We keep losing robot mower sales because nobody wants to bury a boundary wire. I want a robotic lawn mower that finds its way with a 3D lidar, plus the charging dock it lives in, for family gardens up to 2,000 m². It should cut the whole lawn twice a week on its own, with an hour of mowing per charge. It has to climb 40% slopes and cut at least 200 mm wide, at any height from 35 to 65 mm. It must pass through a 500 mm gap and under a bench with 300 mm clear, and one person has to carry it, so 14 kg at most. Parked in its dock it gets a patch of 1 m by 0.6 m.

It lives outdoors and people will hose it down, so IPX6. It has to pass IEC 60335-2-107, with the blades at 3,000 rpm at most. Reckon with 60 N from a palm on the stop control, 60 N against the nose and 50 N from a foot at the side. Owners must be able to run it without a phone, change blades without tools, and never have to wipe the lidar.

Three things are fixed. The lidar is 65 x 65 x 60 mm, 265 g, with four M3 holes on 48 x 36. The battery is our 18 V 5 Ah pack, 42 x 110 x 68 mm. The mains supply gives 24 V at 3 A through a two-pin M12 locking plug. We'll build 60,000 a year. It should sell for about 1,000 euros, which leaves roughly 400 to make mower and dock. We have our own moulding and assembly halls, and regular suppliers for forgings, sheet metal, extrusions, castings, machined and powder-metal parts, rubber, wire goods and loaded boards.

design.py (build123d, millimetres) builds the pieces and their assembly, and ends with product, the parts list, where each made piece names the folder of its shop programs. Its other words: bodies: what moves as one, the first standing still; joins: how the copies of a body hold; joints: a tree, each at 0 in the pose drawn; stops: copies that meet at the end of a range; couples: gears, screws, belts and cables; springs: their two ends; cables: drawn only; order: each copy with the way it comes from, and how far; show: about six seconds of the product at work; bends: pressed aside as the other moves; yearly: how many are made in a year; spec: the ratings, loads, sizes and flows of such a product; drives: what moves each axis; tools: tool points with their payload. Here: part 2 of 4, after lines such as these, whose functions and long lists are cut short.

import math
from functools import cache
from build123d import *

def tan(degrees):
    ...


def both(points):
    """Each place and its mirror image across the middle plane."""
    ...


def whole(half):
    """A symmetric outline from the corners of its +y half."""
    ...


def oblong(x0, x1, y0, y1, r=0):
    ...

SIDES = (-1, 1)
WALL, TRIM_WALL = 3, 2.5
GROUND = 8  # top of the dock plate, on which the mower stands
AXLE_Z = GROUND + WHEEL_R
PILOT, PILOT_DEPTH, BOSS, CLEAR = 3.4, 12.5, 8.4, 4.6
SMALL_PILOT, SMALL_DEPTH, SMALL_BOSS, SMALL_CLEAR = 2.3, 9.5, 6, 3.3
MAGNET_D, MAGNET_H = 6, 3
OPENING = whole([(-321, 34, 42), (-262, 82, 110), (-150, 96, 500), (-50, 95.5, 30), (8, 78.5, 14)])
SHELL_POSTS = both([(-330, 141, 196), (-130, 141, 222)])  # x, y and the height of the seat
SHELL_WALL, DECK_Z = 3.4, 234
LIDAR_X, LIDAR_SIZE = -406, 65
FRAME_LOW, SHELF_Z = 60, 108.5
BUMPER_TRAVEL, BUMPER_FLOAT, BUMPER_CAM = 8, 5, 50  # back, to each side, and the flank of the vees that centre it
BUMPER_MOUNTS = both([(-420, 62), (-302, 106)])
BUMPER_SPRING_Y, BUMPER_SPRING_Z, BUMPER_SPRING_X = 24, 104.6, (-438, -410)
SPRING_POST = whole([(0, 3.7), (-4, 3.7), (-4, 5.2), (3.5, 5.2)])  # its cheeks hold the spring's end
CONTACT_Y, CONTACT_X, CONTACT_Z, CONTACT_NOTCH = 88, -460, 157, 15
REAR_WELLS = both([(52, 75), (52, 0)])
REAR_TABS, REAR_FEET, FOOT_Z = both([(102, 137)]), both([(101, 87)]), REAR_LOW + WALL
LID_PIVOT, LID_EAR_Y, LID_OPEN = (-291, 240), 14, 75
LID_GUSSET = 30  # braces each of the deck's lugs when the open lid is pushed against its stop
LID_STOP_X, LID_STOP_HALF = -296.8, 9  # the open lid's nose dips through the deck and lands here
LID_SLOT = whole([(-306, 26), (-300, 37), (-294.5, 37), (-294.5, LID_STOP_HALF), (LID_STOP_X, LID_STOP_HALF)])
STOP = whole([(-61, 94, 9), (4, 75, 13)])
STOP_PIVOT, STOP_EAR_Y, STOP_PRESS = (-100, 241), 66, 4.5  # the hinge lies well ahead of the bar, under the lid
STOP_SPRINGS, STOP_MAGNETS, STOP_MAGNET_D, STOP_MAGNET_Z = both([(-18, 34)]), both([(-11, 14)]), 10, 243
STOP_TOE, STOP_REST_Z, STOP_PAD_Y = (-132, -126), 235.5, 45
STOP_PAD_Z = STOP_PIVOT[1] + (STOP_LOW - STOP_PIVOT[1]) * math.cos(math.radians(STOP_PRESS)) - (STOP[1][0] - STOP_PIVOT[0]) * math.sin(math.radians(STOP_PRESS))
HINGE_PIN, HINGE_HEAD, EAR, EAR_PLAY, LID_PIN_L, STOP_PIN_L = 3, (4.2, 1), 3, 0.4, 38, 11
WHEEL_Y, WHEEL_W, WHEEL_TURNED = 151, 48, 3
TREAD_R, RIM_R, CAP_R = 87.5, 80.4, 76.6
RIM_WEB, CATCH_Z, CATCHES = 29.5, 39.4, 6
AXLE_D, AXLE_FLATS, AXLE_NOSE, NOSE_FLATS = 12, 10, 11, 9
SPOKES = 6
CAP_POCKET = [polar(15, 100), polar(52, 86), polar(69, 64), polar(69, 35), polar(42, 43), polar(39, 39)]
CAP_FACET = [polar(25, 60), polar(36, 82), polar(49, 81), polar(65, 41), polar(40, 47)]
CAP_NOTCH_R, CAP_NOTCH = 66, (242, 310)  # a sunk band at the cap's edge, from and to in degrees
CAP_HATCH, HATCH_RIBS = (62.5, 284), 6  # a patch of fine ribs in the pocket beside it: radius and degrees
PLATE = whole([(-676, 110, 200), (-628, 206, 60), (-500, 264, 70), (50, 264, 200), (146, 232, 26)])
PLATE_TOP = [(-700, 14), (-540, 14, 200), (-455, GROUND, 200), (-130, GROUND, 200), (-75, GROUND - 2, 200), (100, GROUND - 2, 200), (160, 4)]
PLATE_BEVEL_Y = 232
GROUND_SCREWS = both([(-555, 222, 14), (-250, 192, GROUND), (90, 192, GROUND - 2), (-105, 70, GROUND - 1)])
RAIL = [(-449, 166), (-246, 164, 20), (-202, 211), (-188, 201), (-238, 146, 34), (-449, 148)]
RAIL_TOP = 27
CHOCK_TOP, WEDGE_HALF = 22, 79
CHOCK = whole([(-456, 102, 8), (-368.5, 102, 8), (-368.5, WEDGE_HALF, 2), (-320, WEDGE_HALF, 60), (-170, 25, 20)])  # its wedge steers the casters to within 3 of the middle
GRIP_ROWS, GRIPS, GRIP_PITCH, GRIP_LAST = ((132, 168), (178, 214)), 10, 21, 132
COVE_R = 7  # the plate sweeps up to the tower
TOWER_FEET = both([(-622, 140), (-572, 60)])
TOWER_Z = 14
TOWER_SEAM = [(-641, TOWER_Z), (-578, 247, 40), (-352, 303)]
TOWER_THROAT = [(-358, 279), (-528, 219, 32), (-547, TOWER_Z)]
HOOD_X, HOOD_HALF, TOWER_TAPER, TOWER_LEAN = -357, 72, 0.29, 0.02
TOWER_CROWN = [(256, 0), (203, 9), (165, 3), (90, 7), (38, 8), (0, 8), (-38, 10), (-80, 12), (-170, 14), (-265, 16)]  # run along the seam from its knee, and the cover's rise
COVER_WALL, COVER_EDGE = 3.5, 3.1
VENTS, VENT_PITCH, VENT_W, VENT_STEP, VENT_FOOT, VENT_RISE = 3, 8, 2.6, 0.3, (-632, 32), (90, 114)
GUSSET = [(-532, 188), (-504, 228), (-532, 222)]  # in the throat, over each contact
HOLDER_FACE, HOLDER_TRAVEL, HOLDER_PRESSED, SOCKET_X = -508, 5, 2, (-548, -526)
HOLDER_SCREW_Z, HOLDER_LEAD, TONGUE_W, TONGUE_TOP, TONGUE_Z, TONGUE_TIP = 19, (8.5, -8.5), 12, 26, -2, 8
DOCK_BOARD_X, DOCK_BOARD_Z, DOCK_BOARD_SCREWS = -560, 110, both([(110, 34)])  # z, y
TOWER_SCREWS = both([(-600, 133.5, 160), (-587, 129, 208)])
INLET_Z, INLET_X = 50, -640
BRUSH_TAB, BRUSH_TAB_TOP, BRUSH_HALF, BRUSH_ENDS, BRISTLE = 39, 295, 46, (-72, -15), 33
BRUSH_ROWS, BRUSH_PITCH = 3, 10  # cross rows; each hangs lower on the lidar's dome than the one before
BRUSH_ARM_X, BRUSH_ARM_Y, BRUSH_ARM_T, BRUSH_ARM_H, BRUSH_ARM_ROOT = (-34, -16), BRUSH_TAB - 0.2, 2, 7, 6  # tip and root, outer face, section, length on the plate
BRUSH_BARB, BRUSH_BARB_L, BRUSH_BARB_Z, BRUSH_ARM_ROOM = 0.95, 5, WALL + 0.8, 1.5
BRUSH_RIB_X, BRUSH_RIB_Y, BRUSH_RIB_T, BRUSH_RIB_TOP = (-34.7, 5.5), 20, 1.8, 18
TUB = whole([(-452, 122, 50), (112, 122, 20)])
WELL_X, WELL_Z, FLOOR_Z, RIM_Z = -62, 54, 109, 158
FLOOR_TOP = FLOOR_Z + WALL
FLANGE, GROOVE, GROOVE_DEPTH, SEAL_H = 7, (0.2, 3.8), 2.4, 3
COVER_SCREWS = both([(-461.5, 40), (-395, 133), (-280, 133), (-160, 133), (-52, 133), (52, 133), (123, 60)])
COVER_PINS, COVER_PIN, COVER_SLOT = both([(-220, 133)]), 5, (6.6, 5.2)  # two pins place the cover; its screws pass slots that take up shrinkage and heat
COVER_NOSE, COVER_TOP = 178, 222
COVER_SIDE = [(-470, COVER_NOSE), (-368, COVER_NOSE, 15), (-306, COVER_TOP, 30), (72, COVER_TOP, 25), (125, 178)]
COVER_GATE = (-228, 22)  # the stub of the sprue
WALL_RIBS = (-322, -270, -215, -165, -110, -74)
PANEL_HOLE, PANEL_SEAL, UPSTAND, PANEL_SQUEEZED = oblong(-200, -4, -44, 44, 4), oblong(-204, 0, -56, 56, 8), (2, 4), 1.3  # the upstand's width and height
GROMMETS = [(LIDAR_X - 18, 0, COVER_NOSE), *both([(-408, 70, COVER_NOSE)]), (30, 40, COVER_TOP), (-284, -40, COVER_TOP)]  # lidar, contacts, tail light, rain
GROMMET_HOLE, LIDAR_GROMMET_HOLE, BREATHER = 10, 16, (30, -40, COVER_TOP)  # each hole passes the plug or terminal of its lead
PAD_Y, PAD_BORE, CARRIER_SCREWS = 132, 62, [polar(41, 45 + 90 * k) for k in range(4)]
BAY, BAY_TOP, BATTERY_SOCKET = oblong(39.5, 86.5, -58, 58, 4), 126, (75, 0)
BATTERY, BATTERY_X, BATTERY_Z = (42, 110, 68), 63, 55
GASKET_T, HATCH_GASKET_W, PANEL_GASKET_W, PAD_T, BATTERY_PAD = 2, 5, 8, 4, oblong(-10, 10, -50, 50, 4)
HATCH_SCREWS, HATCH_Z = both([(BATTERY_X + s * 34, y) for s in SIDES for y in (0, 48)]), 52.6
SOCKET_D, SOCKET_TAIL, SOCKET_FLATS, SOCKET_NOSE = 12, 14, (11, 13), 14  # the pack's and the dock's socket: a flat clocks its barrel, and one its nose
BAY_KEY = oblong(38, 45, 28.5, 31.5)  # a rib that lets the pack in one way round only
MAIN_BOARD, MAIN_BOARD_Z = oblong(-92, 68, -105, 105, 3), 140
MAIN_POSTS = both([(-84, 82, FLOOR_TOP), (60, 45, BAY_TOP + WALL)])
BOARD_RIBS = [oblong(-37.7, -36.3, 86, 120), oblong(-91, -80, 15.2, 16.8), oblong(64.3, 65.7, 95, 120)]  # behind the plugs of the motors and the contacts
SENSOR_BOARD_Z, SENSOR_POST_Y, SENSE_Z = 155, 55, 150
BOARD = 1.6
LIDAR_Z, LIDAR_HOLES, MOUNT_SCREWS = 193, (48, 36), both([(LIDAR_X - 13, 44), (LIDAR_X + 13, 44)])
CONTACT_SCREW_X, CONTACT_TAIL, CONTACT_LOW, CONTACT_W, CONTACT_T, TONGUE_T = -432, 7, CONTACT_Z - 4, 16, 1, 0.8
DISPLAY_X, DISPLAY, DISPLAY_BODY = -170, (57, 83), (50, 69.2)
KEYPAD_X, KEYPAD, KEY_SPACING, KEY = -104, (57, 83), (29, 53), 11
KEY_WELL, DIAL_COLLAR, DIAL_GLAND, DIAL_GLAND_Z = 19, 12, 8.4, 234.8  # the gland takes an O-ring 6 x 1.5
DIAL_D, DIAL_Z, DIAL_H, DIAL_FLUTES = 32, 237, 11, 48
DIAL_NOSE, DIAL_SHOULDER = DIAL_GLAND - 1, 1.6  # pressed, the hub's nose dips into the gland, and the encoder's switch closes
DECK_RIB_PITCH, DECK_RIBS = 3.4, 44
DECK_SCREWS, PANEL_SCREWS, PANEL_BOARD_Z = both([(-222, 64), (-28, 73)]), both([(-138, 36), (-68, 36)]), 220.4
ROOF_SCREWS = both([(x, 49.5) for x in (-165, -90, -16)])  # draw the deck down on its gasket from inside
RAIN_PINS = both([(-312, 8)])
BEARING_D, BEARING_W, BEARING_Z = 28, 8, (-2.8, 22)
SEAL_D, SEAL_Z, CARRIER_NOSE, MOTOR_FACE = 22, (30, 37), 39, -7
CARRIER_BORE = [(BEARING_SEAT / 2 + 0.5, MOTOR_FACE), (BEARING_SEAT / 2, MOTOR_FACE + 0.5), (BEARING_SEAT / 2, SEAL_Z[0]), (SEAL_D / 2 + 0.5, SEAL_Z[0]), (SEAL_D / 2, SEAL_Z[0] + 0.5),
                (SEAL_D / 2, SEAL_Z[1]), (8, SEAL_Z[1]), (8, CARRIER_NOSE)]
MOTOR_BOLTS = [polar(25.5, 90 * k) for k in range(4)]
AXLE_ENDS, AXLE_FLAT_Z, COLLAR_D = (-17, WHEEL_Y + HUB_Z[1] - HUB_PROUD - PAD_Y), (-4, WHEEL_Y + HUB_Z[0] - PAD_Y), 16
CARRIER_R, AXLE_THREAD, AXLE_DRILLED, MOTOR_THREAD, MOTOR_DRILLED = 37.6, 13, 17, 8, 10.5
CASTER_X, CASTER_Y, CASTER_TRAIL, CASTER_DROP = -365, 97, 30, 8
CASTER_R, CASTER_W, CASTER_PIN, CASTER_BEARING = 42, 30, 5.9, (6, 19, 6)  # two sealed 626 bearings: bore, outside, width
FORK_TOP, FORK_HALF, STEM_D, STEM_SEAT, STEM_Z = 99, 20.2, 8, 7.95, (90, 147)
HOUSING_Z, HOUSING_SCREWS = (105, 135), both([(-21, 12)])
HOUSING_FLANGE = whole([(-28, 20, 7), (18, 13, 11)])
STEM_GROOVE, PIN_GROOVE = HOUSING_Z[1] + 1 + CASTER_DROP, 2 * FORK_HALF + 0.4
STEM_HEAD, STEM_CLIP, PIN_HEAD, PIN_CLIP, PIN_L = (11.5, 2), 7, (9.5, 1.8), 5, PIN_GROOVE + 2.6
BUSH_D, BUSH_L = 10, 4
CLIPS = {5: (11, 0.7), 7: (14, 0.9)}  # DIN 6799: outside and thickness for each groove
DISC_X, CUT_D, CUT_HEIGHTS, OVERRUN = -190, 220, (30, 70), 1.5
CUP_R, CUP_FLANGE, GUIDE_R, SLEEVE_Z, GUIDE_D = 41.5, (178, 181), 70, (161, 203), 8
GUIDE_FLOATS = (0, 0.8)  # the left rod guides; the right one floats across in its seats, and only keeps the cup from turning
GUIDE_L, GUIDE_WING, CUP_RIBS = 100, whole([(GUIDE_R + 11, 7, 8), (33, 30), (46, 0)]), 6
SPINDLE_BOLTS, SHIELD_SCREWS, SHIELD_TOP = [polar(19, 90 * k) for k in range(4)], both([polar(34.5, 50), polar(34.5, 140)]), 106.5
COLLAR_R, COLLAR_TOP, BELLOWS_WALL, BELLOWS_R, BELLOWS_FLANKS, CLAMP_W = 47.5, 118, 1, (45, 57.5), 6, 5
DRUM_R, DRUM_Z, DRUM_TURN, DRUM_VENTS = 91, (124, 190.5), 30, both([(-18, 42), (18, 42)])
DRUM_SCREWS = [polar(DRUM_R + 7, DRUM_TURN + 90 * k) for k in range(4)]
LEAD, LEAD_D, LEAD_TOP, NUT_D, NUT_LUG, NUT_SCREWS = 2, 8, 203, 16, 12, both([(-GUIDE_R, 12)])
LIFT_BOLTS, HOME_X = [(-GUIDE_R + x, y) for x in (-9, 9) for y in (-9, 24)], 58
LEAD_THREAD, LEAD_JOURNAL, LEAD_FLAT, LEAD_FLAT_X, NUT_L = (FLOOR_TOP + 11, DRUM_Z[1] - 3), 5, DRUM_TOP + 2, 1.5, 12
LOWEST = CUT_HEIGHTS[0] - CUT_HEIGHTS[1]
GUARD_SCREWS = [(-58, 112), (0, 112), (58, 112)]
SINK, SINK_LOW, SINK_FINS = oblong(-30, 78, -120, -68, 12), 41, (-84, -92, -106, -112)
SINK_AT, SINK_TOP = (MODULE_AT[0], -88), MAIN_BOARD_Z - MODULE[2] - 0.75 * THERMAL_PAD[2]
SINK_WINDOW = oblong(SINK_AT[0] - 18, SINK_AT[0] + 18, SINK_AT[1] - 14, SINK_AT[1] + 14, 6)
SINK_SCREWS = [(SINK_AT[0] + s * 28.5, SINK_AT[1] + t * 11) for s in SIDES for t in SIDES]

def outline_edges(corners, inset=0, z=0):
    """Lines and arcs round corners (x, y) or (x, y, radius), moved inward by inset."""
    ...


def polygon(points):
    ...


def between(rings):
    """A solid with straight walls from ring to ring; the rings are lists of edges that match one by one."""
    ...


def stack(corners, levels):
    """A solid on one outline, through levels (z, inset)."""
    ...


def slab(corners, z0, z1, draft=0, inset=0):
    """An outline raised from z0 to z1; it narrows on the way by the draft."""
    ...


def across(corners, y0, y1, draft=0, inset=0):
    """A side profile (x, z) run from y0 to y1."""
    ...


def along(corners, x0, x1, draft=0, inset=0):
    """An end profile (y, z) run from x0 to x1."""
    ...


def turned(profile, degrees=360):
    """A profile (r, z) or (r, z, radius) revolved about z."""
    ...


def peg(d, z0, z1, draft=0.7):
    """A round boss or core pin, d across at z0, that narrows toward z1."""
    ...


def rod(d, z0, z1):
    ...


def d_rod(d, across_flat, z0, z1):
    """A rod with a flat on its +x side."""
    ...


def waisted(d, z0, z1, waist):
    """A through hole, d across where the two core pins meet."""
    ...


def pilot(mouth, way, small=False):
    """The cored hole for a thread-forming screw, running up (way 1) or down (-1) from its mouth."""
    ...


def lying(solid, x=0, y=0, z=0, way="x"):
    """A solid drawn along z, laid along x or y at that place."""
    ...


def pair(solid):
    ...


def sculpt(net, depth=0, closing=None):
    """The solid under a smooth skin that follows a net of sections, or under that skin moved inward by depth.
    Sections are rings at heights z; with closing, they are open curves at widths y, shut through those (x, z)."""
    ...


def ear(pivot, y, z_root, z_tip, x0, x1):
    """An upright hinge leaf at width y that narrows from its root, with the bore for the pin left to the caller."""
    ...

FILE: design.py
def make_wheel_cap():
    top, wall = WHEEL_W - 0.3, 2
    with BuildPart() as cap:
        add(turned([(0, top), (CAP_R - 0.2, top), (CAP_R, CATCH_Z - 0.1), (CAP_R + 0.55, CATCH_Z - 0.1), (CAP_R + 0.57, CATCH_Z - 0.7), (CAP_R - 0.3, 36), (CAP_R - 1.8, 36), (CAP_R - 2.1, top - wall), (0, top - wall)]))
        with PolarLocations(0, SPOKES):
            add(slab(CAP_POCKET, top - 1, top - 3.2 - wall, 3, -1.6))
        with PolarLocations(0, SPOKES):
            add(slab(CAP_POCKET, top, top - 3.2, 20), mode=Mode.SUBTRACT)
        with PolarLocations(0, SPOKES):
            add(slab(CAP_FACET, top - 3.2, top - 2, 35))
        with Locations(Rot(0, 0, CAP_NOTCH[0])):
            add(turned([(CAP_NOTCH_R, top), (CAP_NOTCH_R + 0.5, top - 0.8), (CAP_R, top - 0.8), (CAP_R, top)], CAP_NOTCH[1] - CAP_NOTCH[0]), mode=Mode.SUBTRACT)
        with Locations(Rot(0, 0, CAP_HATCH[1]) * Pos(CAP_HATCH[0], 0)), GridLocations(0, 2.4, 1, HATCH_RIBS):
            add(slab([(-3, 1), (3, -2), (3, -0.9), (-3, 2.1)], top - 3.3, top - 1.6, 5))
        add(turned([(0, top - 1), (10.5, top - 1), (10, top + 0.8), (5, top + 1.2), (0, top + 1.2)]))
    return cap.part


# ================================================================ dock
def plate_body(depth=0):
    low = -bool(depth)
    with BuildPart() as body:
        add(slab(PLATE, low, 16, 2, depth))
        add(across([*((x, z - depth, *r) for x, z, *r in PLATE_TOP), (160, -5), (-700, -5)], -300, 300), mode=Mode.INTERSECT)
        bevel = between([polygon([(x, PLATE_BEVEL_Y - 30, z + 2.6 - depth), (x, 270, z - 3.2 - depth), (x, 270, 30), (x, PLATE_BEVEL_Y - 30, 30)]) for x, z in ((-640, 17), (-460, GROUND), (160, GROUND - 0.5))])
        add(pair(bevel), mode=Mode.SUBTRACT)
        rail = slab(RAIL, 2, RAIL_TOP - depth, 8, depth * 0.9 - 0.6) & across([(-458 + depth, 0), (-180 - depth, 0), (-200 - depth, 30), (-428 + depth, 30)], 100, 260)
        add([*pair(rail), slab(CHOCK, 2, CHOCK_TOP - depth, 8, depth - 1)])
    return body.part


def cove():
    back, front, top = TOWER_SEAM[0][0], TOWER_THROAT[-1][0] + 0.6, TOWER_Z + COVE_R + 0.5
    foot = whole([(back - 20, tower_half(back - 20, TOWER_Z)), (front, tower_half(front, TOWER_Z), 7)])
    with BuildPart() as rim:
        add([slab(foot, TOWER_Z - 1, TOWER_Z + 0.1, inset=-COVE_R - 2), slab(foot, TOWER_Z, top, 1, -1.7)])
        fillet(rim.faces().filter_by(Axis.Z).sort_by(Axis.Z)[1].inner_wires()[0].edges(), COVE_R)
        add([slab(foot, TOWER_Z - 1, top, -1, -0.3), slab(oblong(back - 40, back, -200, 200), TOWER_Z - 1, top, -1)], mode=Mode.SUBTRACT)
    return rim.part


def make_dock_plate():
    ribs = [slab(oblong(x - 1.35, x + 1.35, -270, 270), RAIL_TOP, 0, 0.8) for x in (*(x for x, _ in TOWER_FEET[::2]), *range(-536, 120, 64))]
    ribs += [slab(oblong(-700, 160, y - 1.35, y + 1.35), RAIL_TOP, 0, 0.8) for y in (-180, -90, -30, 30, 90, 180)]
    seats = [Pos(x, y) * peg(26, 15, 0, 2) for x, y, _ in GROUND_SCREWS] + [Pos(*p) * peg(BOSS + 0.6, TOWER_Z, 0.5) for p in TOWER_FEET]
    grips = []
    for x in (GRIP_LAST - k * GRIP_PITCH for k in range(GRIPS)):
        for y0, y1 in GRIP_ROWS:
            y0 = GROUND_SCREWS[5][1] + 12 if abs(x - GROUND_SCREWS[5][0]) < 12 and y0 < GROUND_SCREWS[5][1] < y1 else y0
            grips.append(slab(oblong(x - 2.8, x + 2.8, y0, y1, 2.4), 4.2, GROUND - (x > 100), 16))
    with BuildPart() as plate:
        add(plate_body())
        add(plate_body(WALL).cut(*ribs, *seats), mode=Mode.SUBTRACT)
        add([cove(), *(half for grip in grips for half in pair(grip))])
        with Locations(*[p[:2] for p in GROUND_SCREWS]):
            add([peg(20.6, 15, 2.6, 2), rod(9, -1, 3)], mode=Mode.SUBTRACT)
        with Locations(*TOWER_FEET):
            add(peg(PILOT, TOWER_Z, TOWER_Z - 11.5, 0.6), mode=Mode.SUBTRACT)
    return plate.part


def tower_half(x, z):
    return HOOD_HALF + TOWER_TAPER * (HOOD_X - x) + TOWER_LEAN * (290 - z)


def tower_sides(depth=0):
    return between([outline_edges(whole([(-720, tower_half(-720, z)), (-300, tower_half(-300, z))]), depth, z) for z in (0, 340)])


@cache
def tower_body(depth=0):
    """Throat and sides of the tower, running on past the seam at the back and the top."""
    sides = tower_sides(depth)
    with BuildPart() as body:
        add(across([(-700 - 2 * depth, TOWER_Z), (-700 - 2 * depth, 330 + 2 * depth), (-346.5, 330 + 2 * depth), *TOWER_THROAT], -200, 200, inset=depth))
        add(sides, mode=Mode.INTERSECT)
        flanks = [f for f in body.faces() if abs(f.normal_at().Y) > 0.9]
        fillet([e for f in flanks for e in f.edges() if TOWER_Z + 10 < e.center().Z < 315 and e.center().X > -600], 7 - depth)
    return body.part


def tower_seam():
    """All that lies in front of the seam and below it."""
    (x0, z0), knee, (x1, z1) = TOWER_SEAM
    return across([(x0 - 0.2 * (knee[0] - x0), z0 - 0.2 * (knee[1] - z0)), knee, (x1 + 0.2 * (x1 - knee[0]), z1 + 0.2 * (z1 - knee[1])), (-250, -40)], -250, 250)


def tower_reach():
    """The seam, and the brow that rises from it to the cover's bulge."""
    return tower_seam() + (tower_crown(COVER_WALL + 0.2) & across([(-364, 285), (-340, 285), (-340, 320), (-358.5, 320)], -60, 60))


def vent_cutters(through=True):
    (x, z), lean = VENT_FOOT, (TOWER_SEAM[1][0] - TOWER_SEAM[0][0]) / (TOWER_SEAM[1][1] - TOWER_SEAM[0][1])
    cutters = []
    for k in range(VENTS):
        x0, rise = x + k * VENT_PITCH, VENT_RISE[not through]
        corners = [(x0, z), (x0 + VENT_W, z), (x0 + VENT_W + lean * rise, z + rise), (x0 + lean * rise, z + rise)]
        cutters += pair(across(corners, 135, 170, -0.6) if through else across(corners, 135, 170, -0.6, -VENT_STEP) - tower_body(0.8))
    return cutters


def tower_floor(x):
    """The top of the tower's floor, which rises toward the throat for draft."""
    return TOWER_Z + WALL + (x - TOWER_SEAM[0][0] + 4) * tan(0.6)


def make_tower():
    back, front = SOCKET_X
    floor = across([(-660, 0), (-530, 0), (-530, tower_floor(-530)), (-660, tower_floor(-660))], -200, 200)
    sockets = [along(oblong(y - 17, y + 17, CONTACT_Z - 17, CONTACT_Z + 17, 5), back - WALL, front, 1) for _, y in both([(0, CONTACT_Y)])]
    buffers = lambda depth: [along(oblong(y - 16, y + 16, 86, 116, 7), -546 - depth, -528 - depth, 5, depth) for _, y in both([(0, CONTACT_Y)])]
    posts = [lying(peg(BOSS + 0.6, 60, 0, 0.6) - peg(PILOT, 0, 60, 0.6), *p) for p in TOWER_SCREWS]
    posts += [lying(peg(SMALL_BOSS + 0.6, -530, DOCK_BOARD_X) - pilot(DOCK_BOARD_X, 1, True), 0, y, z) for z, y in DOCK_BOARD_SCREWS]
    posts += [along(oblong(y - 17, y + 17, CONTACT_Z - 17, CONTACT_Z + 17, 5), front, back - WALL, 1, -0.9) for _, y in both([(0, CONTACT_Y)])]
    with BuildPart() as tower:
        add(tower_body())
        add(tower_reach(), mode=Mode.INTERSECT)
        add([*buffers(0), *sockets, *pair(along(oblong(CONTACT_Y - 1.5, CONTACT_Y + 1.5, 180, 240), GUSSET[0][0], -500, 1) & across(GUSSET, 0, 200))])
        add(tower_body(WALL).fuse(*buffers(WALL)).cut(floor, *posts), mode=Mode.SUBTRACT)
        add([*vent_cutters(), *vent_cutters(False)], mode=Mode.SUBTRACT)
        for _, y in both([(0, CONTACT_Y)]):
            add(along(oblong(y - 13.3, y + 13.3, CONTACT_Z - 13.3, CONTACT_Z + 13.3, 2.5), back, front, -0.6), mode=Mode.SUBTRACT)
            add([lying(rod(BOSS + 0.8, back - 5, back + 1), 0, y, CONTACT_Z), lying(rod(4, back - 5, back + 1), 0, y + HOLDER_LEAD[0], CONTACT_Z + HOLDER_LEAD[1])], mode=Mode.SUBTRACT)
        add(along(oblong(-BRUSH_TAB, BRUSH_TAB, 240, BRUSH_TAB_TOP, 4), -392, -340, -0.6), mode=Mode.SUBTRACT)
        with Locations(*TOWER_FEET):
            add(peg(CLEAR + 0.1, TOWER_Z, TOWER_Z + 2 * WALL, 0.6), mode=Mode.SUBTRACT)
    return tower.part


@cache
def tower_crown(depth=0):
    """The bulge of the cover over the seam, or the room under it; it runs on past the sides and the ends."""
    foot, knee, tip = (Vector(p[0], 0, p[1]) for p in TOWER_SEAM)
    back, top = (knee - foot).normalized(), (tip - knee).normalized()
    net = []
    for y in range(-180, 181, 60):
        net.append([])
        for run, rise in TOWER_CROWN:
            way = top if run > 0 else back if run < 0 else (top + back) / (1 + top.dot(back))
            on = knee + way * run
            net[-1].append(on + Vector(-way.Z, 0, way.X) * (COVER_EDGE + rise * (1 - (y / tower_half(on.X, on.Z)) ** 2)) + Vector(0, y, 0))
    return sculpt(net, depth, closing=[(-560 + depth, -20 - depth), (-300 + depth, 200)])


def tower_cover_wells(depth=0):
    wells = [lying(peg(16.4 - 2 * depth, -40, -depth, 1), *p) for p in TOWER_SCREWS]
    return [*wells, lying(peg(34 - 2 * depth, -680, INLET_X + WALL - depth, 2), 0, 0, INLET_Z)]


def socket_hole(z0, z1):
    return d_rod(SOCKET_D + 0.2, SOCKET_FLATS[0] + 0.2, z0, z1)


def make_tower_cover():
    with BuildPart() as cover:
        add(tower_crown())
        add(tower_sides() & across([(-700, TOWER_Z), (-353, TOWER_Z + 4), (-353, 340), (-700, 340)], -200, 200), mode=Mode.INTERSECT)
        add(tower_crown(COVER_WALL).fuse(tower_seam()).cut(*tower_cover_wells()), mode=Mode.SUBTRACT)
        add(tower_cover_wells(WALL), mode=Mode.SUBTRACT)
        add([lying(rod(CLEAR, -4, 1), *p) for p in TOWER_SCREWS], mode=Mode.SUBTRACT)
        add(Pos(INLET_X, 0, INLET_Z) * socket_hole(-4, 1).transformed(rotate=(0, -90, 0)), mode=Mode.SUBTRACT)
    return cover.part


def make_brush_holder():
    """Drawn on the hood's underside: x runs up its slope."""
    (tip, root), y, (rear, front) = BRUSH_ARM_X, BRUSH_ARM_Y, BRUSH_RIB_X
    arm = slab(oblong(tip, root + BRUSH_ARM_ROOT, y - BRUSH_ARM_T, y), 0, BRUSH_ARM_H, 0.6)
    barb = [(-1, 0), (0, 0), (0.05, WALL - 0.1), (BRUSH_BARB, BRUSH_BARB_Z), (BRUSH_BARB - 0.05, BRUSH_BARB_Z + 0.5), (-0.3, BRUSH_ARM_H), (-1, BRUSH_ARM_H)]
    rib = [(rear, 0), (rear, WALL), (-8, WALL), (front - 3, BRUSH_RIB_TOP), (front - 1, BRUSH_RIB_TOP), (front, BRUSH_RIB_TOP - 2), (front, 10), (-1, 0)]
    with BuildPart() as holder:
        add(slab(oblong(-78, 0, -BRUSH_HALF - 6, BRUSH_HALF + 6, 4), 0, -WALL))
        add(between([polygon([(x0, -y, z), (x1, -y, z), (x1, y, z), (x0, y, z)]) for x0, x1, y, z in ((-3.2, 0, BRUSH_TAB - 0.2, -1), (7, 10, BRUSH_TAB - 3.4, 13.4))]))
        # snap arms lie along the hood's opening, each over a window; the barbs slope both ways, so that the brush pulls off by hand
        add(pair(slab(oblong(tip - BRUSH_ARM_ROOM, root, y - BRUSH_ARM_T - BRUSH_ARM_ROOM, y + BRUSH_BARB + BRUSH_ARM_ROOM), 0, -WALL, -1)), mode=Mode.SUBTRACT)
        add(pair(arm + along([(y + w, z) for w, z in barb], tip, tip + BRUSH_BARB_L)))
        # ribs stand between the opening's rear edge and the brow, and take the drag of the bristles
        add(pair(across(rib, 0, y) & slab(oblong(rear, front, BRUSH_RIB_Y - BRUSH_RIB_T / 2, BRUSH_RIB_Y + BRUSH_RIB_T / 2), 0, BRUSH_RIB_TOP, 0.6)))
    return holder.part


def make_brush():
    """Tufts on a backing strip, drawn like the holder."""
    (x0, x1), y0 = BRUSH_ENDS, -BRUSH_HALF
    rows = [x1 - k * BRUSH_PITCH for k in range(BRUSH_ROWS)]
    tufts = [(x, y0 * (1 - k / 14)) for x in rows for k in range(1, 28)] + [(x1 + (x0 - x1) * k / 17, s * y0) for k in range(18) for s in SIDES]
    with BuildPart() as brush:
        add(slab(oblong(x0 - 3, x1 + 3, y0 - 3, 3 - y0, 2), -WALL, -WALL - 1.5) - slab(oblong(x0 - 5, rows[-1] - 3, y0 + 3, -3 - y0), 0, -10))
        with BuildSketch(Plane.XY.offset(-WALL - 1.5)):
            with Locations(*tufts):
                RegularPolygon(1.45, 6, rotation=15)
        extrude(amount=-BRISTLE)
    return brush.part


# ================================================================ sealed body
def shifted(points, x=0, y=0):
    return [(p[0] + x, p[1] + y, *p[2:]) for p in points]


def tub_body(depth=0):
    with BuildPart() as body:
        add(stack(TUB, [(WELL_Z + depth, 10 + depth / 2), (WELL_Z + 8 + depth / 2, 2.5 + depth), (RIM_Z + bool(depth), depth)]))
        add(across([(-480, FLOOR_Z), (WELL_X - 1.5, FLOOR_Z, 4), (WELL_X, 40), (-480, 40)], -140, 140, inset=-depth), mode=Mode.SUBTRACT)
    return body.part


def ears(places, z0, z1):
    """Lugs that reach from the flange out to these screws."""
    lug = slab(oblong(-18, 5.5, -5.5, 5.5, 5), z0, z1)
    return [Pos(x, y) * Rot(0, 0, math.copysign(90, y) if abs(y) > TUB[0][1] else 180 * (x < 0)) * lug for x, y in places]


def caster_places():
    return both([(CASTER_X, CASTER_Y)])


def rod_seat(d, z0, z1, draft, play):
    """A boss or socket for a guide rod, drawn out by the play to each side."""
    return slab(oblong(-d / 2, d / 2, -d / 2 - play, d / 2 + play, d / 2), z0, z1, draft) if play else peg(d, z0, z1, draft)


def make_tub():
    under = [p for y in SIDES for p in shifted(HOUSING_SCREWS, CASTER_X, y * CASTER_Y)] + both(shifted(GUARD_SCREWS, DISC_X))
    rim_screws = COVER_SCREWS + REAR_TABS
    mast = oblong(CASTER_X - 7.5, CASTER_X + 7.5 + BUMPER_TRAVEL, -7.5 - BUMPER_FLOAT, 7.5 + BUMPER_FLOAT, 7)
    posts = [(x, y, z, MAIN_BOARD_Z) for x, y, z in MAIN_POSTS] + both([(CASTER_X, SENSOR_POST_Y, FLOOR_TOP, SENSOR_BOARD_Z)])
    stems = [(x, y, z1 - 10) for x, y, z0, z1 in posts if z0 == FLOOR_TOP]
    webs = [Rot(0, 0, 45 + 90 * k) * slab(oblong(PAD_BORE / 2 + 2, 39, -1.4, 1.4), 119, PAD_Y - 1, 1) for k in range(4)]
    pad = [lying(part, 0, 0, AXLE_Z, "y") for part in (peg(PAD_BORE + 8.7, 119, PAD_Y), *webs, *(Pos(*p) * peg(BOSS + 0.4, 119, PAD_Y) for p in CARRIER_SCREWS))]
    pad_holes = [lying(peg(PAD_BORE, 114, PAD_Y, -0.6), 0, 0, AXLE_Z, "y"), *(lying(peg(PILOT, PAD_Y, PAD_Y - 10.5, 0.6), x, 0, AXLE_Z + z, "y") for x, z in CARRIER_SCREWS)]
    niches = lambda depth: [slab(oblong(x - 8.5, x + 20, y - 8.5, y + 8.5, 3), FOOT_Z + depth, WELL_Z - 1, -1, -depth) for x, y in REAR_FEET]
    nut_stop, guides = CUP_FLANGE[1] - NUT_L + LOWEST - OVERRUN, list(zip(both([(DISC_X, GUIDE_R)]), GUIDE_FLOATS))
    with BuildPart() as tub:
        add([tub_body(), stack(TUB, [(RIM_Z, -FLANGE), (RIM_Z - 5, 0.1 - FLANGE), (RIM_Z - 5.6, 1)]), *ears(rim_screws + COVER_PINS, RIM_Z, RIM_Z - WALL), *(half for part in pad for half in pair(part))])
        add([tub_body(WALL).cut(*niches(WALL)), slab(TUB, RIM_Z, RIM_Z - GROOVE_DEPTH, inset=-GROOVE[1]) - slab(TUB, RIM_Z, RIM_Z - GROOVE_DEPTH, inset=-GROOVE[0])], mode=Mode.SUBTRACT)
        # bosses, towers, the collar for the bellows, the battery bay and floor ribs
        add([*(Pos(*p) * peg(BOSS + 0.2, RIM_Z - 1, RIM_Z - 14.5) for p in rim_screws), *(Pos(*p) * (peg(COVER_PIN, RIM_Z, RIM_Z + 4) + peg(COVER_PIN - 0.1, RIM_Z + 4, RIM_Z + 7, 20)) for p in COVER_PINS),
             *(Pos(*p) * peg(BOSS + 0.4, FLOOR_Z + 1, FLOOR_Z + 15) for p in under),
             *(Pos(*p) * (peg(BOSS, FLOOR_Z, SHELF_Z - TRIM_WALL - 0.3) + peg(BOSS + 0.4, FLOOR_Z, FLOOR_Z + 12)) for p in BUMPER_MOUNTS),
             *(Pos(*p) * peg(25.6, FLOOR_Z + 1, SENSOR_BOARD_Z - 1) for p in caster_places()), slab(mast, FLOOR_Z + 1, SENSOR_BOARD_Z - 1, 0.7, -TRIM_WALL - 0.4),
             *(Pos(x, y) * peg(SMALL_BOSS + 0.4, z1 - 12, z1) for x, y, z0, z1 in posts), *(Pos(x, y) * peg(9.8, FLOOR_Z + 1, top) for x, y, top in stems),
             *(Pos(*p) * peg(BOSS + 0.4, FLOOR_Z + 1, DRUM_Z[0]) for p in shifted(DRUM_SCREWS, DISC_X)),
             *(Pos(*p) * rod_seat(13.4, FLOOR_Z + 1, FLOOR_TOP + 6, 0.7, play) for p, play in guides), *(Pos(*p) * peg(BOSS + 0.4, FOOT_Z + 1, FOOT_Z + 15) for p in REAR_FEET),
             Pos(DISC_X - GUIDE_R, 0) * peg(13, FLOOR_Z + 1, nut_stop), Pos(DISC_X, 0) * peg(2 * COLLAR_R + 0.2, FLOOR_Z + 1, COLLAR_TOP, 0.6),
             slab(BAY, WELL_Z + 1, BAY_TOP + WALL, 1, -WALL), *(Pos(*p) * peg(BOSS + 0.4, WELL_Z + 1, WELL_Z + 15) for p in HATCH_SCREWS + SINK_SCREWS),
             *(Pos(*p) * slab(SPRING_POST, FLOOR_Z + 1, BUMPER_SPRING_Z - 3.2, 0.6, -0.05) for p in both([(BUMPER_SPRING_X[1], BUMPER_SPRING_Y)])),
             *(slab(oblong(x - 1, x + 1, -119, 119), FLOOR_Z + 1, FLOOR_TOP + 7, 1) for x in (-400, -322, -74)),
             *(rib for corners in BOARD_RIBS for rib in pair(slab(corners, MAIN_BOARD_Z, WELL_Z + 1, -0.6) & tub_body(1))),
             *(rib for x in WALL_RIBS for rib in pair(slab(oblong(x - 1.1, x + 1.1, 110, 120.5), FLOOR_Z + 1, RIM_Z - 6, 0.6, -0.1) & tub_body(1)))])
        add([*(Pos(*p) * pilot(RIM_Z, -1) for p in rim_screws), *(Pos(*p) * pilot(FLOOR_Z, 1) for p in under),
             *(Pos(*p) * pilot(SHELF_Z - TRIM_WALL - 0.3, 1) for p in BUMPER_MOUNTS), *(Pos(*p) * pilot(WELL_Z, 1) for p in HATCH_SCREWS),
             *(Pos(*p) * pilot(DRUM_Z[0], -1) for p in shifted(DRUM_SCREWS, DISC_X)),
             *(Pos(x, y) * pilot(z1, -1, True) for x, y, z0, z1 in posts), *(Pos(x, y) * peg(5.6, FLOOR_Z, top - 2.5) for x, y, top in stems),
             *(Pos(*p) * peg(20, FLOOR_Z, SENSOR_BOARD_Z - 1 - TRIM_WALL) for p in caster_places()), slab(mast, FLOOR_Z, SENSOR_BOARD_Z - 1 - TRIM_WALL, 0.7),
             *(Pos(*p) * rod_seat(GUIDE_D + 0.04, FLOOR_TOP, FLOOR_TOP + 8, -0.6, play) for p, play in guides),
             Pos(DISC_X - GUIDE_R, 0) * (peg(LEAD_JOURNAL + 0.6, FLOOR_TOP, FLOOR_TOP + 6, -0.6) + peg(LEAD_D + 0.8, FLOOR_TOP + 6, nut_stop, -0.6)),
             *niches(0), *(Pos(*p) * pilot(FOOT_Z, 1) for p in REAR_FEET), Pos(DISC_X, 0) * peg(2 * COLLAR_R - 4.8, FLOOR_Z, COLLAR_TOP + 1, 0.6),
             slab(BAY, WELL_Z, BAY_TOP, 1) - slab(BAY_KEY, BAY_TOP, BATTERY_Z + 6, 0.6), Pos(*BATTERY_SOCKET) * socket_hole(BAY_TOP - 1, BAY_TOP + WALL + 1),
             slab(SINK_WINDOW, WELL_Z, WELL_Z + WALL), *(Pos(*p) * pilot(WELL_Z, 1) for p in SINK_SCREWS),
             *(half for hole in pad_holes for half in pair(hole))], mode=Mode.SUBTRACT)
    return tub.part


def make_perimeter_seal():
    """Drawn at its free height; the cover squeezes it into the groove."""
    with BuildPart() as seal:
        add(slab(TUB, 0, SEAL_H, inset=0.6 - GROOVE[1]))
        add(slab(TUB, 0, SEAL_H, inset=-0.6 - GROOVE[0]), mode=Mode.SUBTRACT)
    return seal.part


def cover_body(depth=0):
    with BuildPart() as body:
        add(slab(TUB, RIM_Z - bool(depth), COVER_TOP + 4, 2, depth))
        add(across([*COVER_SIDE, (125, 140), (-470, 140)], -140, 140, inset=depth), mode=Mode.INTERSECT)
        sides = [f for f in body.faces() if 0 < f.normal_at().Z < 0.1]
        fillet([e for f in sides for e in f.edges() if e.bounding_box().min.Z > COVER_NOSE - 6], 8 - depth)
    return body.part

def make_inner_cover():
    top = RIM_Z + WALL
    raised = [(*p, COVER_NOSE + 1) for p in MOUNT_SCREWS + both([(CONTACT_SCREW_X, CONTACT_Y)])]
    flush = [(*p, COVER_TOP) for p in DECK_SCREWS + REAR_WELLS]
    with BuildPart() as cover:
        add([cover_body(), slab(TUB, RIM_Z, top, inset=-FLANGE), *ears(COVER_SCREWS + COVER_PINS, RIM_Z, top),
             *(slab(oblong(CONTACT_X + CONTACT_T, -440, y - 9, y + 9, 2), RIM_Z, top) for _, y in both([(0, CONTACT_Y)])),
             *(slab(oblong(x - 11.5, x + 11.5, *sorted((y * 0.86, y * 1.08)), 11), RIM_Z, top) for x, y, _ in SHELL_POSTS),
             *(Pos(x, y) * peg(17 + 2 * (z - top) * tan(1.5), top, z, 1.5) for x, y, z in SHELL_POSTS)])
        add([cover_body(WALL), *(Pos(x, y) * peg(11.4, z - WALL, RIM_Z, -1.5) for x, y, z in SHELL_POSTS)], mode=Mode.SUBTRACT)
        add([*(Pos(x, y) * peg(BOSS + 0.4, z, z - 15) for x, y, z in raised + flush), Pos(*COVER_GATE) * peg(7, COVER_TOP, COVER_TOP + UPSTAND[1], 3)])
        add(slab(PANEL_SEAL, COVER_TOP, COVER_TOP + UPSTAND[1], 1, 0.1) - slab(PANEL_SEAL, COVER_TOP, COVER_TOP + UPSTAND[1], -1, UPSTAND[0]))
        add([*(Pos(x, y) * pilot(z, -1) for x, y, z in raised + flush), slab(PANEL_HOLE, COVER_TOP - WALL - 1, COVER_TOP + 1),
             *(Pos(*p) * rod(SMALL_CLEAR, COVER_TOP - WALL, COVER_TOP) for p in ROOF_SCREWS), *(Pos(x, y) * rod(CLEAR, z - WALL, z) for x, y, z in SHELL_POSTS),
             Pos(*GROMMETS[0]) * rod(LIDAR_GROMMET_HOLE, -WALL - 1, 1), *(Pos(*p) * rod(GROMMET_HOLE, -WALL - 1, 1) for p in [*GROMMETS[1:], BREATHER])], mode=Mode.SUBTRACT)
        with BuildSketch(Plane.XY.offset(RIM_Z)):
            with Locations(*COVER_SCREWS):
                SlotOverall(*COVER_SLOT)
            with Locations(COVER_PINS[0]):
                Circle(COVER_PIN / 2 + 0.1)
            with Locations(COVER_PINS[1]):
                SlotOverall(COVER_SLOT[0], COVER_PIN + 0.2, rotation=90)
        extrude(amount=WALL, mode=Mode.SUBTRACT)
    return cover.part


def make_hatch():
    with BuildPart() as hatch:
        add(slab(centred(BATTERY_X, (82, 134), 8), HATCH_Z, HATCH_Z - WALL, 5))
        with Locations(*HATCH_SCREWS):
            add(peg(10, HATCH_Z, WELL_Z, 3))
            add(waisted(CLEAR, HATCH_Z - WALL, WELL_Z, HATCH_Z), mode=Mode.SUBTRACT)
        add(slab(BAY, HATCH_Z, BATTERY_Z + 5, 1, 0.3) - slab(centred(BATTERY_X, BATTERY, 3, 0.15), HATCH_Z, BATTERY_Z + 5, -0.6))  # locates gasket and pack
        with Locations(*both([(0, 0), (0, 22), (0, 44)])):  # the pack stands on these ribs
            add(slab(oblong(BAY[0][0] + 1.5, BAY[1][0] - 1.5, -1, 1), HATCH_Z, BATTERY_Z, 2))
    return hatch.part


def make_heat_sink():
    """A finned tray in the open air; its hollow pedestal rises through the tub's floor to the mapping module."""
    under = HATCH_Z - WALL
    with BuildPart() as sink:
        add(stack(SINK, [(SINK_LOW, 0.8), (HATCH_Z - 2, 0), (HATCH_Z, 0)]))
        fillet(sink.faces().sort_by(Axis.Z)[0].edges(), 1)
        add(slab(SINK, under, SINK_LOW, -4, 3.4), mode=Mode.SUBTRACT)
        add([slab(oblong(SINK[0][0] + 2, SINK[1][0] - 2, y - 1.3, y + 1.3), under, SINK_LOW + 1, 4) & slab(SINK, SINK_LOW, under, inset=2) for y in SINK_FINS])
        add(slab(SINK_WINDOW, HATCH_Z, SINK_TOP, 1.5, 0.5))
        add(stack(SINK_WINDOW, [(SINK_LOW, 2.3), (under, 2.9), (SINK_TOP - WALL, 5)]), mode=Mode.SUBTRACT)
        with Locations(*SINK_SCREWS):
            add(peg(10, HATCH_Z, WELL_Z, 5))
            add(peg(CLEAR, WELL_Z, under, -5), mode=Mode.SUBTRACT)
    return sink.part


def flat_gasket(corners, width, thickness):
    with BuildPart() as gasket:
        add(slab(corners, 0, thickness, inset=-width))
        add(slab(corners, 0, thickness), mode=Mode.SUBTRACT)
    return gasket.part


def make_hatch_gasket():
    return flat_gasket(BAY, HATCH_GASKET_W, GASKET_T)


def make_sink_gasket():
    return flat_gasket(SINK_WINDOW, HATCH_GASKET_W, GASKET_T)


def make_panel_gasket():
    return flat_gasket(PANEL_SEAL, PANEL_GASKET_W, GASKET_T)


def make_battery_pad():
    with BuildPart() as pad:
        add(slab(BATTERY_PAD, 0, PAD_T))
    return pad.part


def make_lidar_mount():
    half, low = LIDAR_SIZE / 2, COVER_NOSE + 1
    square = oblong(LIDAR_X - half, LIDAR_X + half, -half, half, 14)
    with BuildPart() as mount:
        add([slab(square, LIDAR_Z, low, -3), slab(oblong(MOUNT_SCREWS[0][0] - 7, MOUNT_SCREWS[2][0] + 7, -52, 52, 6), low, low + WALL, 3)])
        add(slab(square, LIDAR_Z - WALL, low, -4, 2.6), mode=Mode.SUBTRACT)
        add([slab(oblong(LIDAR_X - half + 1, LIDAR_X + half - 1, y - 1.5, y + 1.5), LIDAR_Z - 1, low + 0.5, 3) for _, y in both([(0, 12.5)])])  # cooling ribs
        with Locations((LIDAR_X, 0)), GridLocations(*LIDAR_HOLES, 2, 2):
            add(peg(3.4, LIDAR_Z, LIDAR_Z - WALL, -5), mode=Mode.SUBTRACT)
        with Locations(*MOUNT_SCREWS):
            add(peg(CLEAR, low + WALL, low, -5), mode=Mode.SUBTRACT)
        with Locations(GROMMETS[0][:2]):
            add(peg(LIDAR_GROMMET_HOLE, LIDAR_Z, LIDAR_Z - WALL, -5), mode=Mode.SUBTRACT)
    return mount.part


def make_contact():
    """An angle that lies on the cover's nose and hangs down before it."""
    top, tail = COVER_NOSE + 1 + CONTACT_T, CONTACT_SCREW_X + CONTACT_TAIL
    with BuildPart() as contact:
        add(across([(tail, top), (CONTACT_X, top, 4 * CONTACT_T), (CONTACT_X, CONTACT_LOW), (CONTACT_X + CONTACT_T, CONTACT_LOW),
                    (CONTACT_X + CONTACT_T, top - CONTACT_T, 3 * CONTACT_T), (tail, top - CONTACT_T)], -CONTACT_W / 2, CONTACT_W / 2))
        with Locations((CONTACT_SCREW_X, 0, top)):
            Hole(CLEAR / 2, CONTACT_T)
    return contact.part


# ================================================================ control panel
def centred(x, size, r, grow=0):
    return oblong(x - size[0] / 2 - grow, x + size[0] / 2 + grow, -size[1] / 2 - grow, size[1] / 2 + grow, r + grow)


def key_places():
    return both([(KEYPAD_X + s * KEY_SPACING[0] / 2, KEY_SPACING[1] / 2) for s in SIDES])


def hinge_lugs():
    """Pivot and width of the deck's lugs on the +y side: one outside the lid's ear, one on each side of the stop bar's."""
    return [(LID_PIVOT, LID_EAR_Y + EAR + EAR_PLAY), *((STOP_PIVOT, STOP_EAR_Y + s * (EAR + EAR_PLAY)) for s in SIDES)]


def make_deck():
    under, board = DECK_Z - TRIM_WALL, PANEL_BOARD_Z + BOARD
    windows = [(DISPLAY_X, DISPLAY), (KEYPAD_X, KEYPAD)]
    field = slab(whole([(-278, 26, 30), (-240, 56, 90), (-160, 75, 400), (-66, 75)]), DECK_Z, DECK_Z + 1)
    bars = [slab(oblong(-300, -60, y - 0.8, y + 0.8), DECK_Z, DECK_Z + 1) for y in ((k - (DECK_RIBS - 1) / 2) * DECK_RIB_PITCH for k in range(DECK_RIBS))]
    crown = lambda x, z: across([(x - 3.3, DECK_Z - 1), (x + 3.3, DECK_Z - 1), (x + 2.9, z + 3, 2.9), (x - 2.9, z + 3, 2.9)], -80, 80)
    lugs = [ear(p, s * y, DECK_Z - 1, p[1] + 4, -4, 4) & crown(*p) for p, y in hinge_lugs() for s in SIDES]
    (lid_x, lid_z), lug_y = hinge_lugs()[0]
    gusset = across([(lid_x, DECK_Z - 1), (lid_x + LID_GUSSET, DECK_Z - 1), (lid_x, lid_z + 3)], -80, 80)
    lugs += [ear(LID_PIVOT, s * lug_y, DECK_Z - 1, lid_z + 4, -4, LID_GUSSET) & gusset for s in SIDES]
    keel = oblong(LID_STOP_X, PANEL_SEAL[0][0] - 3.6, -LID_STOP_HALF, LID_STOP_HALF)
    keel = slab(keel, under, COVER_TOP, 1) - slab(oblong(LID_STOP_X + 2, 0, 2 - LID_STOP_HALF, LID_STOP_HALF - 2), under, COVER_TOP, -1)
    (toe, heel), rear, sealed = STOP_TOE, STOP[1][0], COVER_TOP + PANEL_SQUEEZED
    pads = [slab(oblong(toe - 1, heel + 1, STOP_EAR_Y - 4, STOP_EAR_Y + 4), DECK_Z - 1, STOP_REST_Z, 3), slab(oblong(rear - 2, rear + 1, STOP_PAD_Y - 5, STOP_PAD_Y + 5), DECK_Z - 1, STOP_PAD_Z, 3)]
    gland = turned([(0, under - 1), (3.8, under - 1), (3.8, DECK_Z - 0.2), (3.1, DECK_Z - 0.2), (3.1, DIAL_GLAND_Z), (DIAL_GLAND / 2, DIAL_GLAND_Z), (DIAL_GLAND / 2, DIAL_Z - 0.3), (DIAL_GLAND / 2 + 0.3, DIAL_Z), (0, DIAL_Z)])
    with BuildPart() as deck:
        add([slab(OPENING, under, DECK_Z, inset=-1.5), *(field & Compound(bars)).solids(), *(slab(centred(x, size, 6, 1.8), DECK_Z, DECK_Z + 1.2) for x, size in windows)])
        add([slab(centred(x, size, 6, 0.2), DECK_Z, DECK_Z + 2) for x, size in windows], mode=Mode.SUBTRACT)
        # hinge lugs, the stops of lid and stop bar, sealing wall, collar for the dial, wells and bosses for screws, spring pegs and rain pin seats
        add([*lugs, *(half for pad in pads for half in pair(pad)), keel - slab(PANEL_SEAL, COVER_TOP, COVER_TOP + 2, inset=-PANEL_GASKET_W - 0.5),
             slab(PANEL_SEAL, under + 1, sealed, 1, -5.2) - slab(PANEL_SEAL, under + 1, sealed, -1, -2.8), Pos(KEYPAD_X, 0) * peg(DIAL_COLLAR, DECK_Z, DIAL_Z),
             *(Pos(*p) * peg(14.6, under + 1, COVER_TOP, 1) for p in DECK_SCREWS), *(Pos(*p) * peg(SMALL_BOSS + 0.4, under + 1, board) for p in PANEL_SCREWS + ROOF_SCREWS),
             *(Pos(*p) * peg(5.2, DECK_Z, DECK_Z + 3) for p in STOP_SPRINGS), *(Pos(*p) * peg(7, under + 1, under - 2) for p in RAIN_PINS)])
        add([slab(centred(DISPLAY_X, DISPLAY_BODY, 0.5, 0.3), under - 1, DECK_Z + 1), Pos(KEYPAD_X, 0) * gland, *(Pos(*p) * rod(KEY_WELL, under, DECK_Z) for p in key_places()), slab(LID_SLOT, under, DECK_Z),
             *(Pos(*p) * (peg(10, DECK_Z + 2, COVER_TOP + WALL, 1) + rod(CLEAR, COVER_TOP - 1, COVER_TOP + WALL)) for p in DECK_SCREWS),
             *(Pos(*p) * pilot(board, 1, True) for p in PANEL_SCREWS + ROOF_SCREWS), *(Pos(*p) * waisted(2.92, under - 2, DECK_Z, under + 0.2) for p in RAIN_PINS),
             *(half for (x, z), y in hinge_lugs() for half in pair(lying(rod(HINGE_PIN - 0.05, y - 2, y + 2), x, 0, z, "y")))], mode=Mode.SUBTRACT)
    return deck.part


def make_keypad():
    with BuildPart() as keypad:
        add(slab(centred(KEYPAD_X, KEYPAD, 6), DECK_Z, DECK_Z + 1.2))
        with Locations(*key_places()):
            add(slab(centred(0, (KEY, KEY), 3), DECK_Z + 1.2, DECK_Z + 2.2, 30))
            add(peg(4, DECK_Z, PANEL_BOARD_Z + BOARD + 5.3, 2))  # presses the switch
        with Locations((KEYPAD_X, 0)):
            add(rod(DIAL_COLLAR + 0.4, DECK_Z, DECK_Z + 2), mode=Mode.SUBTRACT)
    return keypad.part


def d_section(d, across_flat):
    with BuildSketch() as section:
        Circle(d / 2)
        with Locations((across_flat - d / 2, 0)):
            Rectangle(d, d, align=(Align.MIN, Align.CENTER), mode=Mode.SUBTRACT)
    return section.sketch.face()


def make_dial():
    r = DIAL_D / 2
    with BuildPart() as dial:
        add(turned([(r, 0), (r - 0.2, DIAL_H - 2), (r - 2, DIAL_H), (r - 4.5, DIAL_H), (r - 5, DIAL_H - 0.6), (0, DIAL_H - 0.6), (0, 0.5), (DIAL_NOSE / 2, 0.5), (4.8, DIAL_SHOULDER),
                    (5, DIAL_H - 2.6), (r - 2.6, DIAL_H - 2.6), (r - 2, 0)]))
        with PolarLocations(r, DIAL_FLUTES):
            add(peg(1, 1.5, DIAL_H, -1), mode=Mode.SUBTRACT)
        extrude(d_section(5.9, 4.4), amount=7, mode=Mode.SUBTRACT)  # a tight seat on the encoder's shaft
    return dial.part


# ================================================================ wheel drive
def carrier_casting():
    """The carrier before its bores are turned and its holes tapped."""
    with BuildPart() as casting:
        add(turned([(7.4, CARRIER_NOSE), (7.6, SEAL_Z[1] - 0.4), (10.1, SEAL_Z[1] - 0.4), (10.6, SEAL_Z[0] - 0.4), (12.6, SEAL_Z[0] - 0.4), (13.7, MOTOR_FACE),
                    (17.2, MOTOR_FACE), (17.6, 0), (28, 0), (28.3, -3), (30.6, -3), (30.8, 0), (31.6, 0), (31.8, 1.95), (34.8, 1.95), (35, 0), (CARRIER_R, 0), (CARRIER_R - 0.3, 4),
                    (18, 4, 1.5), (17.2, SEAL_Z[0] + 2), (14.6, SEAL_Z[0] + 5), (14.4, CARRIER_NOSE)]))
        with PolarLocations(0, 4, 45):
            add([slab(oblong(35.2, 47.5, -6.5, 6.5, 6), 0, 4, 3), slab(oblong(16, 30, -1.6, 1.6), 3, 16, 2) & turned([(0, 0), (30, 0), (30, 4), (17, 16), (0, 16)])])
        with Locations(*MOTOR_BOLTS):
            add([peg(8.4, 0, MOTOR_FACE, 3), peg(8.4, 3, 6.5, 4)])
            add(peg(3.2, MOTOR_FACE, MOTOR_FACE + 8, 3.5), mode=Mode.SUBTRACT)
        with Locations(*CARRIER_SCREWS):
            add(peg(CLEAR, 4, 0, -5), mode=Mode.SUBTRACT)
    return casting.part


def tapped(d, mouth, way, thread, drilled):
    """A blind tapped hole with its drill's point."""
    core = d - {4: 0.7, 6: 1}[d]
    return turned([(0, mouth), (d / 2, mouth), (d / 2, mouth + way * thread), (core / 2, mouth + way * thread), (core / 2, mouth + way * drilled), (0, mouth + way * (drilled + core / 2 * tan(31)))])


def make_carrier():
    with BuildPart() as carrier:
        add(carrier_casting())
        add(turned([(0, MOTOR_FACE), *CARRIER_BORE, (0, CARRIER_NOSE)]), mode=Mode.SUBTRACT)
        with Locations(*MOTOR_BOLTS):
            add(tapped(4, MOTOR_FACE, 1, MOTOR_THREAD, MOTOR_DRILLED), mode=Mode.SUBTRACT)
    return carrier.part


def make_axle():
    r, nose, (z0, z1), seat = AXLE_D / 2, AXLE_NOSE / 2, AXLE_ENDS, AXLE_FLAT_Z[1]
    inner, outer = BEARING_Z[0] + BEARING_W, BEARING_Z[1]
    with BuildPart() as axle:
        add(turned([(0, z0), (r - 0.7, z0), (r, z0 + 0.7), (r, inner), (COLLAR_D / 2, inner), (COLLAR_D / 2, outer), (r, outer), (r, seat), (nose, seat), (nose, z1 - 0.7), (nose - 0.7, z1), (0, z1)]))
        for end, shoulder, flats in zip(AXLE_ENDS, AXLE_FLAT_Z, (AXLE_FLATS, NOSE_FLATS)):  # flats drive the gearbox's output and the wheel
            add([slab(oblong(s * flats / 2, s * AXLE_D, -AXLE_D, AXLE_D), end, shoulder) for s in SIDES], mode=Mode.SUBTRACT)
        add(tapped(6, z1, -1, AXLE_THREAD, AXLE_DRILLED), mode=Mode.SUBTRACT)
    return axle.part


# ================================================================ casters
def caster_fork_blank():
    axle = GROUND + CASTER_R
    with BuildPart() as fork:
        add(across([(-15, FORK_TOP), (CASTER_TRAIL + 12, FORK_TOP), (CASTER_TRAIL + 11.95, FORK_TOP - 3), (CASTER_TRAIL + 7.5, axle - 8, 6), (CASTER_TRAIL - 4, axle - 8, 9), (-14.5, FORK_TOP - 9)], -30, 30))
        add(along([(y, z) for z, y in whole([(FORK_TOP, FORK_HALF + 0.6), (axle - 9, FORK_HALF - 0.1)])], -20, 50), mode=Mode.INTERSECT)
        add(along([(y, z, *r) for z, y, *r in whole([(FORK_TOP - 3.5, 16.2, 2), (axle - 10, 16.9)])], -20, 50), mode=Mode.SUBTRACT)
        add([peg(15, FORK_TOP - 1, STEM_Z[0]), peg(15, FORK_TOP, HOUSING_Z[0] - 1)])
        add([waisted(STEM_D - 1, STEM_Z[0], HOUSING_Z[0] - 1, FORK_TOP - 2), *pair(lying(peg(CASTER_PIN + 0.1, 15, 25, -0.6), CASTER_TRAIL, 0, axle, "y"))], mode=Mode.SUBTRACT)
    return fork.part


def make_caster_fork():
    with BuildPart() as fork:
        add(caster_fork_blank())
        with Locations((0, 0, HOUSING_Z[0] - 1)):
            Hole(STEM_SEAT / 2, HOUSING_Z[0] - 1 - STEM_Z[0])
    return fork.part


def make_caster_wheel():
    """Its outer face is closed; the ribs open toward the middle of the mower."""
    w, seat, web = CASTER_W / 2, CASTER_BEARING[1] / 2 - 0.05, CASTER_W / 2 - 2.8
    bore = whole([(8, 0), (8.1, w - CASTER_BEARING[2]), (seat, w - CASTER_BEARING[2]), (seat + 0.04, w - 2), (seat + 0.3, w), (CASTER_R - 0.5, w, 1.5), (CASTER_R, 0)])
    with BuildPart() as wheel:
        add(turned(bore))
        add(turned([(12, -w), (12.3, web, 1), (CASTER_R - 3.3, web, 1), (CASTER_R - 2.9, -w)]), mode=Mode.SUBTRACT)
        with PolarLocations(0, 6):
            add(slab(oblong(11, CASTER_R - 1.5, -1, 1), web + 1, 2 - w, 0.7))
    return wheel.part


def make_caster_housing():
    low, top = HOUSING_Z
    with BuildPart() as housing:
        add([slab(HOUSING_FLANGE, FLOOR_Z, low, 2), peg(19.6, FLOOR_Z, FLOOR_Z + 2.5, 3), peg(15.6, FLOOR_Z, top)])
        add([waisted(STEM_D + 0.8, low, top, FLOOR_Z + 8), peg(BUSH_D - 0.08, low + BUSH_L, low, -0.6), peg(BUSH_D - 0.08, top - BUSH_L, top, -0.6)], mode=Mode.SUBTRACT)
        with Locations(*HOUSING_SCREWS):
            add(peg(CLEAR, FLOOR_Z, low, -1), mode=Mode.SUBTRACT)
    return housing.part


def clip_groove(d, z):
    return d, z, z + CLIPS[d][1] + 0.05


def headed_pin(d, z0, z1, head, groove=None):
    """Head below z0; groove is (diameter, from, to). A knurl is drawn plain"""
    slot = [(d / 2, groove[1]), (groove[0] / 2, groove[1]), (groove[0] / 2, groove[2]), (d / 2, groove[2])] if groove else []
    with BuildPart() as pin:
        add(turned([(0, z0 - head[1]), (head[0] / 2, z0 - head[1], 0.4), (head[0] / 2, z0), (d / 2, z0), *slot, (d / 2, z1 - 0.4), (d / 2 - 0.4, z1), (0, z1)]))
    return pin.part


def make_caster_stem():
    return headed_pin(STEM_D, *STEM_Z, STEM_HEAD, clip_groove(STEM_CLIP, STEM_GROOVE))


def make_lid_pin():
    return headed_pin(HINGE_PIN, 0, LID_PIN_L, HINGE_HEAD)


def make_stop_pin():
    """Hinge pin of the stop bar; the same pin serves as a rain electrode."""
    return headed_pin(HINGE_PIN, 0, STOP_PIN_L, HINGE_HEAD)


def make_caster_pin():
    return headed_pin(CASTER_PIN, 0, PIN_L, PIN_HEAD, clip_groove(PIN_CLIP, PIN_GROOVE))


# ================================================================ cutter and its lift
def cup_radius(z):
    return CUP_R + (z - FLOOR_Z) * tan(1)


def make_motor_cup():
    low, top = CUP_FLANGE
    guides, mouth = both([(0, GUIDE_R)]), cup_radius(top)
    with BuildPart() as cup:
        add(turned([(4.8, 104), (10.2, 104), (10.3, FLOOR_Z), (CUP_R, FLOOR_Z, 1.5), (cup_radius(low), low), (50, low), (50, top), (mouth, top), (mouth - 0.1, top + CUP_RIBS),
                    (mouth - WALL + 0.1, top + CUP_RIBS), (CUP_R - WALL, FLOOR_TOP), (30.6, FLOOR_TOP), (30.4, FLOOR_TOP + 2.5), (28.8, FLOOR_TOP + 2.5), (28.65, FLOOR_TOP), (8.04, FLOOR_TOP), (7.97, 106.5), (4.8, 106.5)]))
        with PolarLocations(0, 2, 90):  # two ribs brace each guide sleeve against the cup's mouth
            add([slab(GUIDE_WING, low, top), *(Pos(GUIDE_R, 0) * Rot(0, 0, 180 + s * 30) * slab(oblong(6, 38.7, -1.1, 1.1), top - 1, top + CUP_RIBS, 1) for s in SIDES)])
        add([slab(oblong(-GUIDE_R - NUT_LUG, -43, -18, 18, 8), low, top), slab(oblong(43, HOME_X + 8, -8, 8, 6), low, top),
             *(Pos(*p) * (peg(15.4, top - 1, SLEEVE_Z[1]) + peg(15.4, low + 1, SLEEVE_Z[0])) for p in guides), Pos(HOME_X, 0) * peg(10, top - 1, top + 6),
             *(Pos(*p) * peg(SMALL_BOSS + 0.4, low + 1, top - 11) for p in NUT_SCREWS),
             *(Pos(*p) * (peg(BOSS + 0.6, FLOOR_Z + 1, SHIELD_TOP + 15) + peg(BOSS + 0.6, FLOOR_Z + 1, SHIELD_TOP)) for p in SHIELD_SCREWS)])
        add([*(Pos(*p) * part for p in guides for part in (waisted(GUIDE_D + 0.8, *SLEEVE_Z, low), peg(BUSH_D - 0.08, SLEEVE_Z[0] + BUSH_L, SLEEVE_Z[0], -0.6), peg(BUSH_D - 0.08, SLEEVE_Z[1] - BUSH_L, SLEEVE_Z[1], -0.6))),
             Pos(-GUIDE_R, 0) * rod(NUT_D + 0.2, low, top), *(Pos(*p) * pilot(top, -1, True) for p in NUT_SCREWS), Pos(HOME_X, 0) * rod(MAGNET_D + 0.1, top + 6 - MAGNET_H, top + 6), Pos(HOME_X, 0) * peg(5.6, low, top + 1, 1),
             *(Pos(*p) * rod(4.5, FLOOR_Z, FLOOR_TOP) for p in SPINDLE_BOLTS), *(Pos(*p) * pilot(SHIELD_TOP, 1) for p in SHIELD_SCREWS)], mode=Mode.SUBTRACT)
    return cup.part
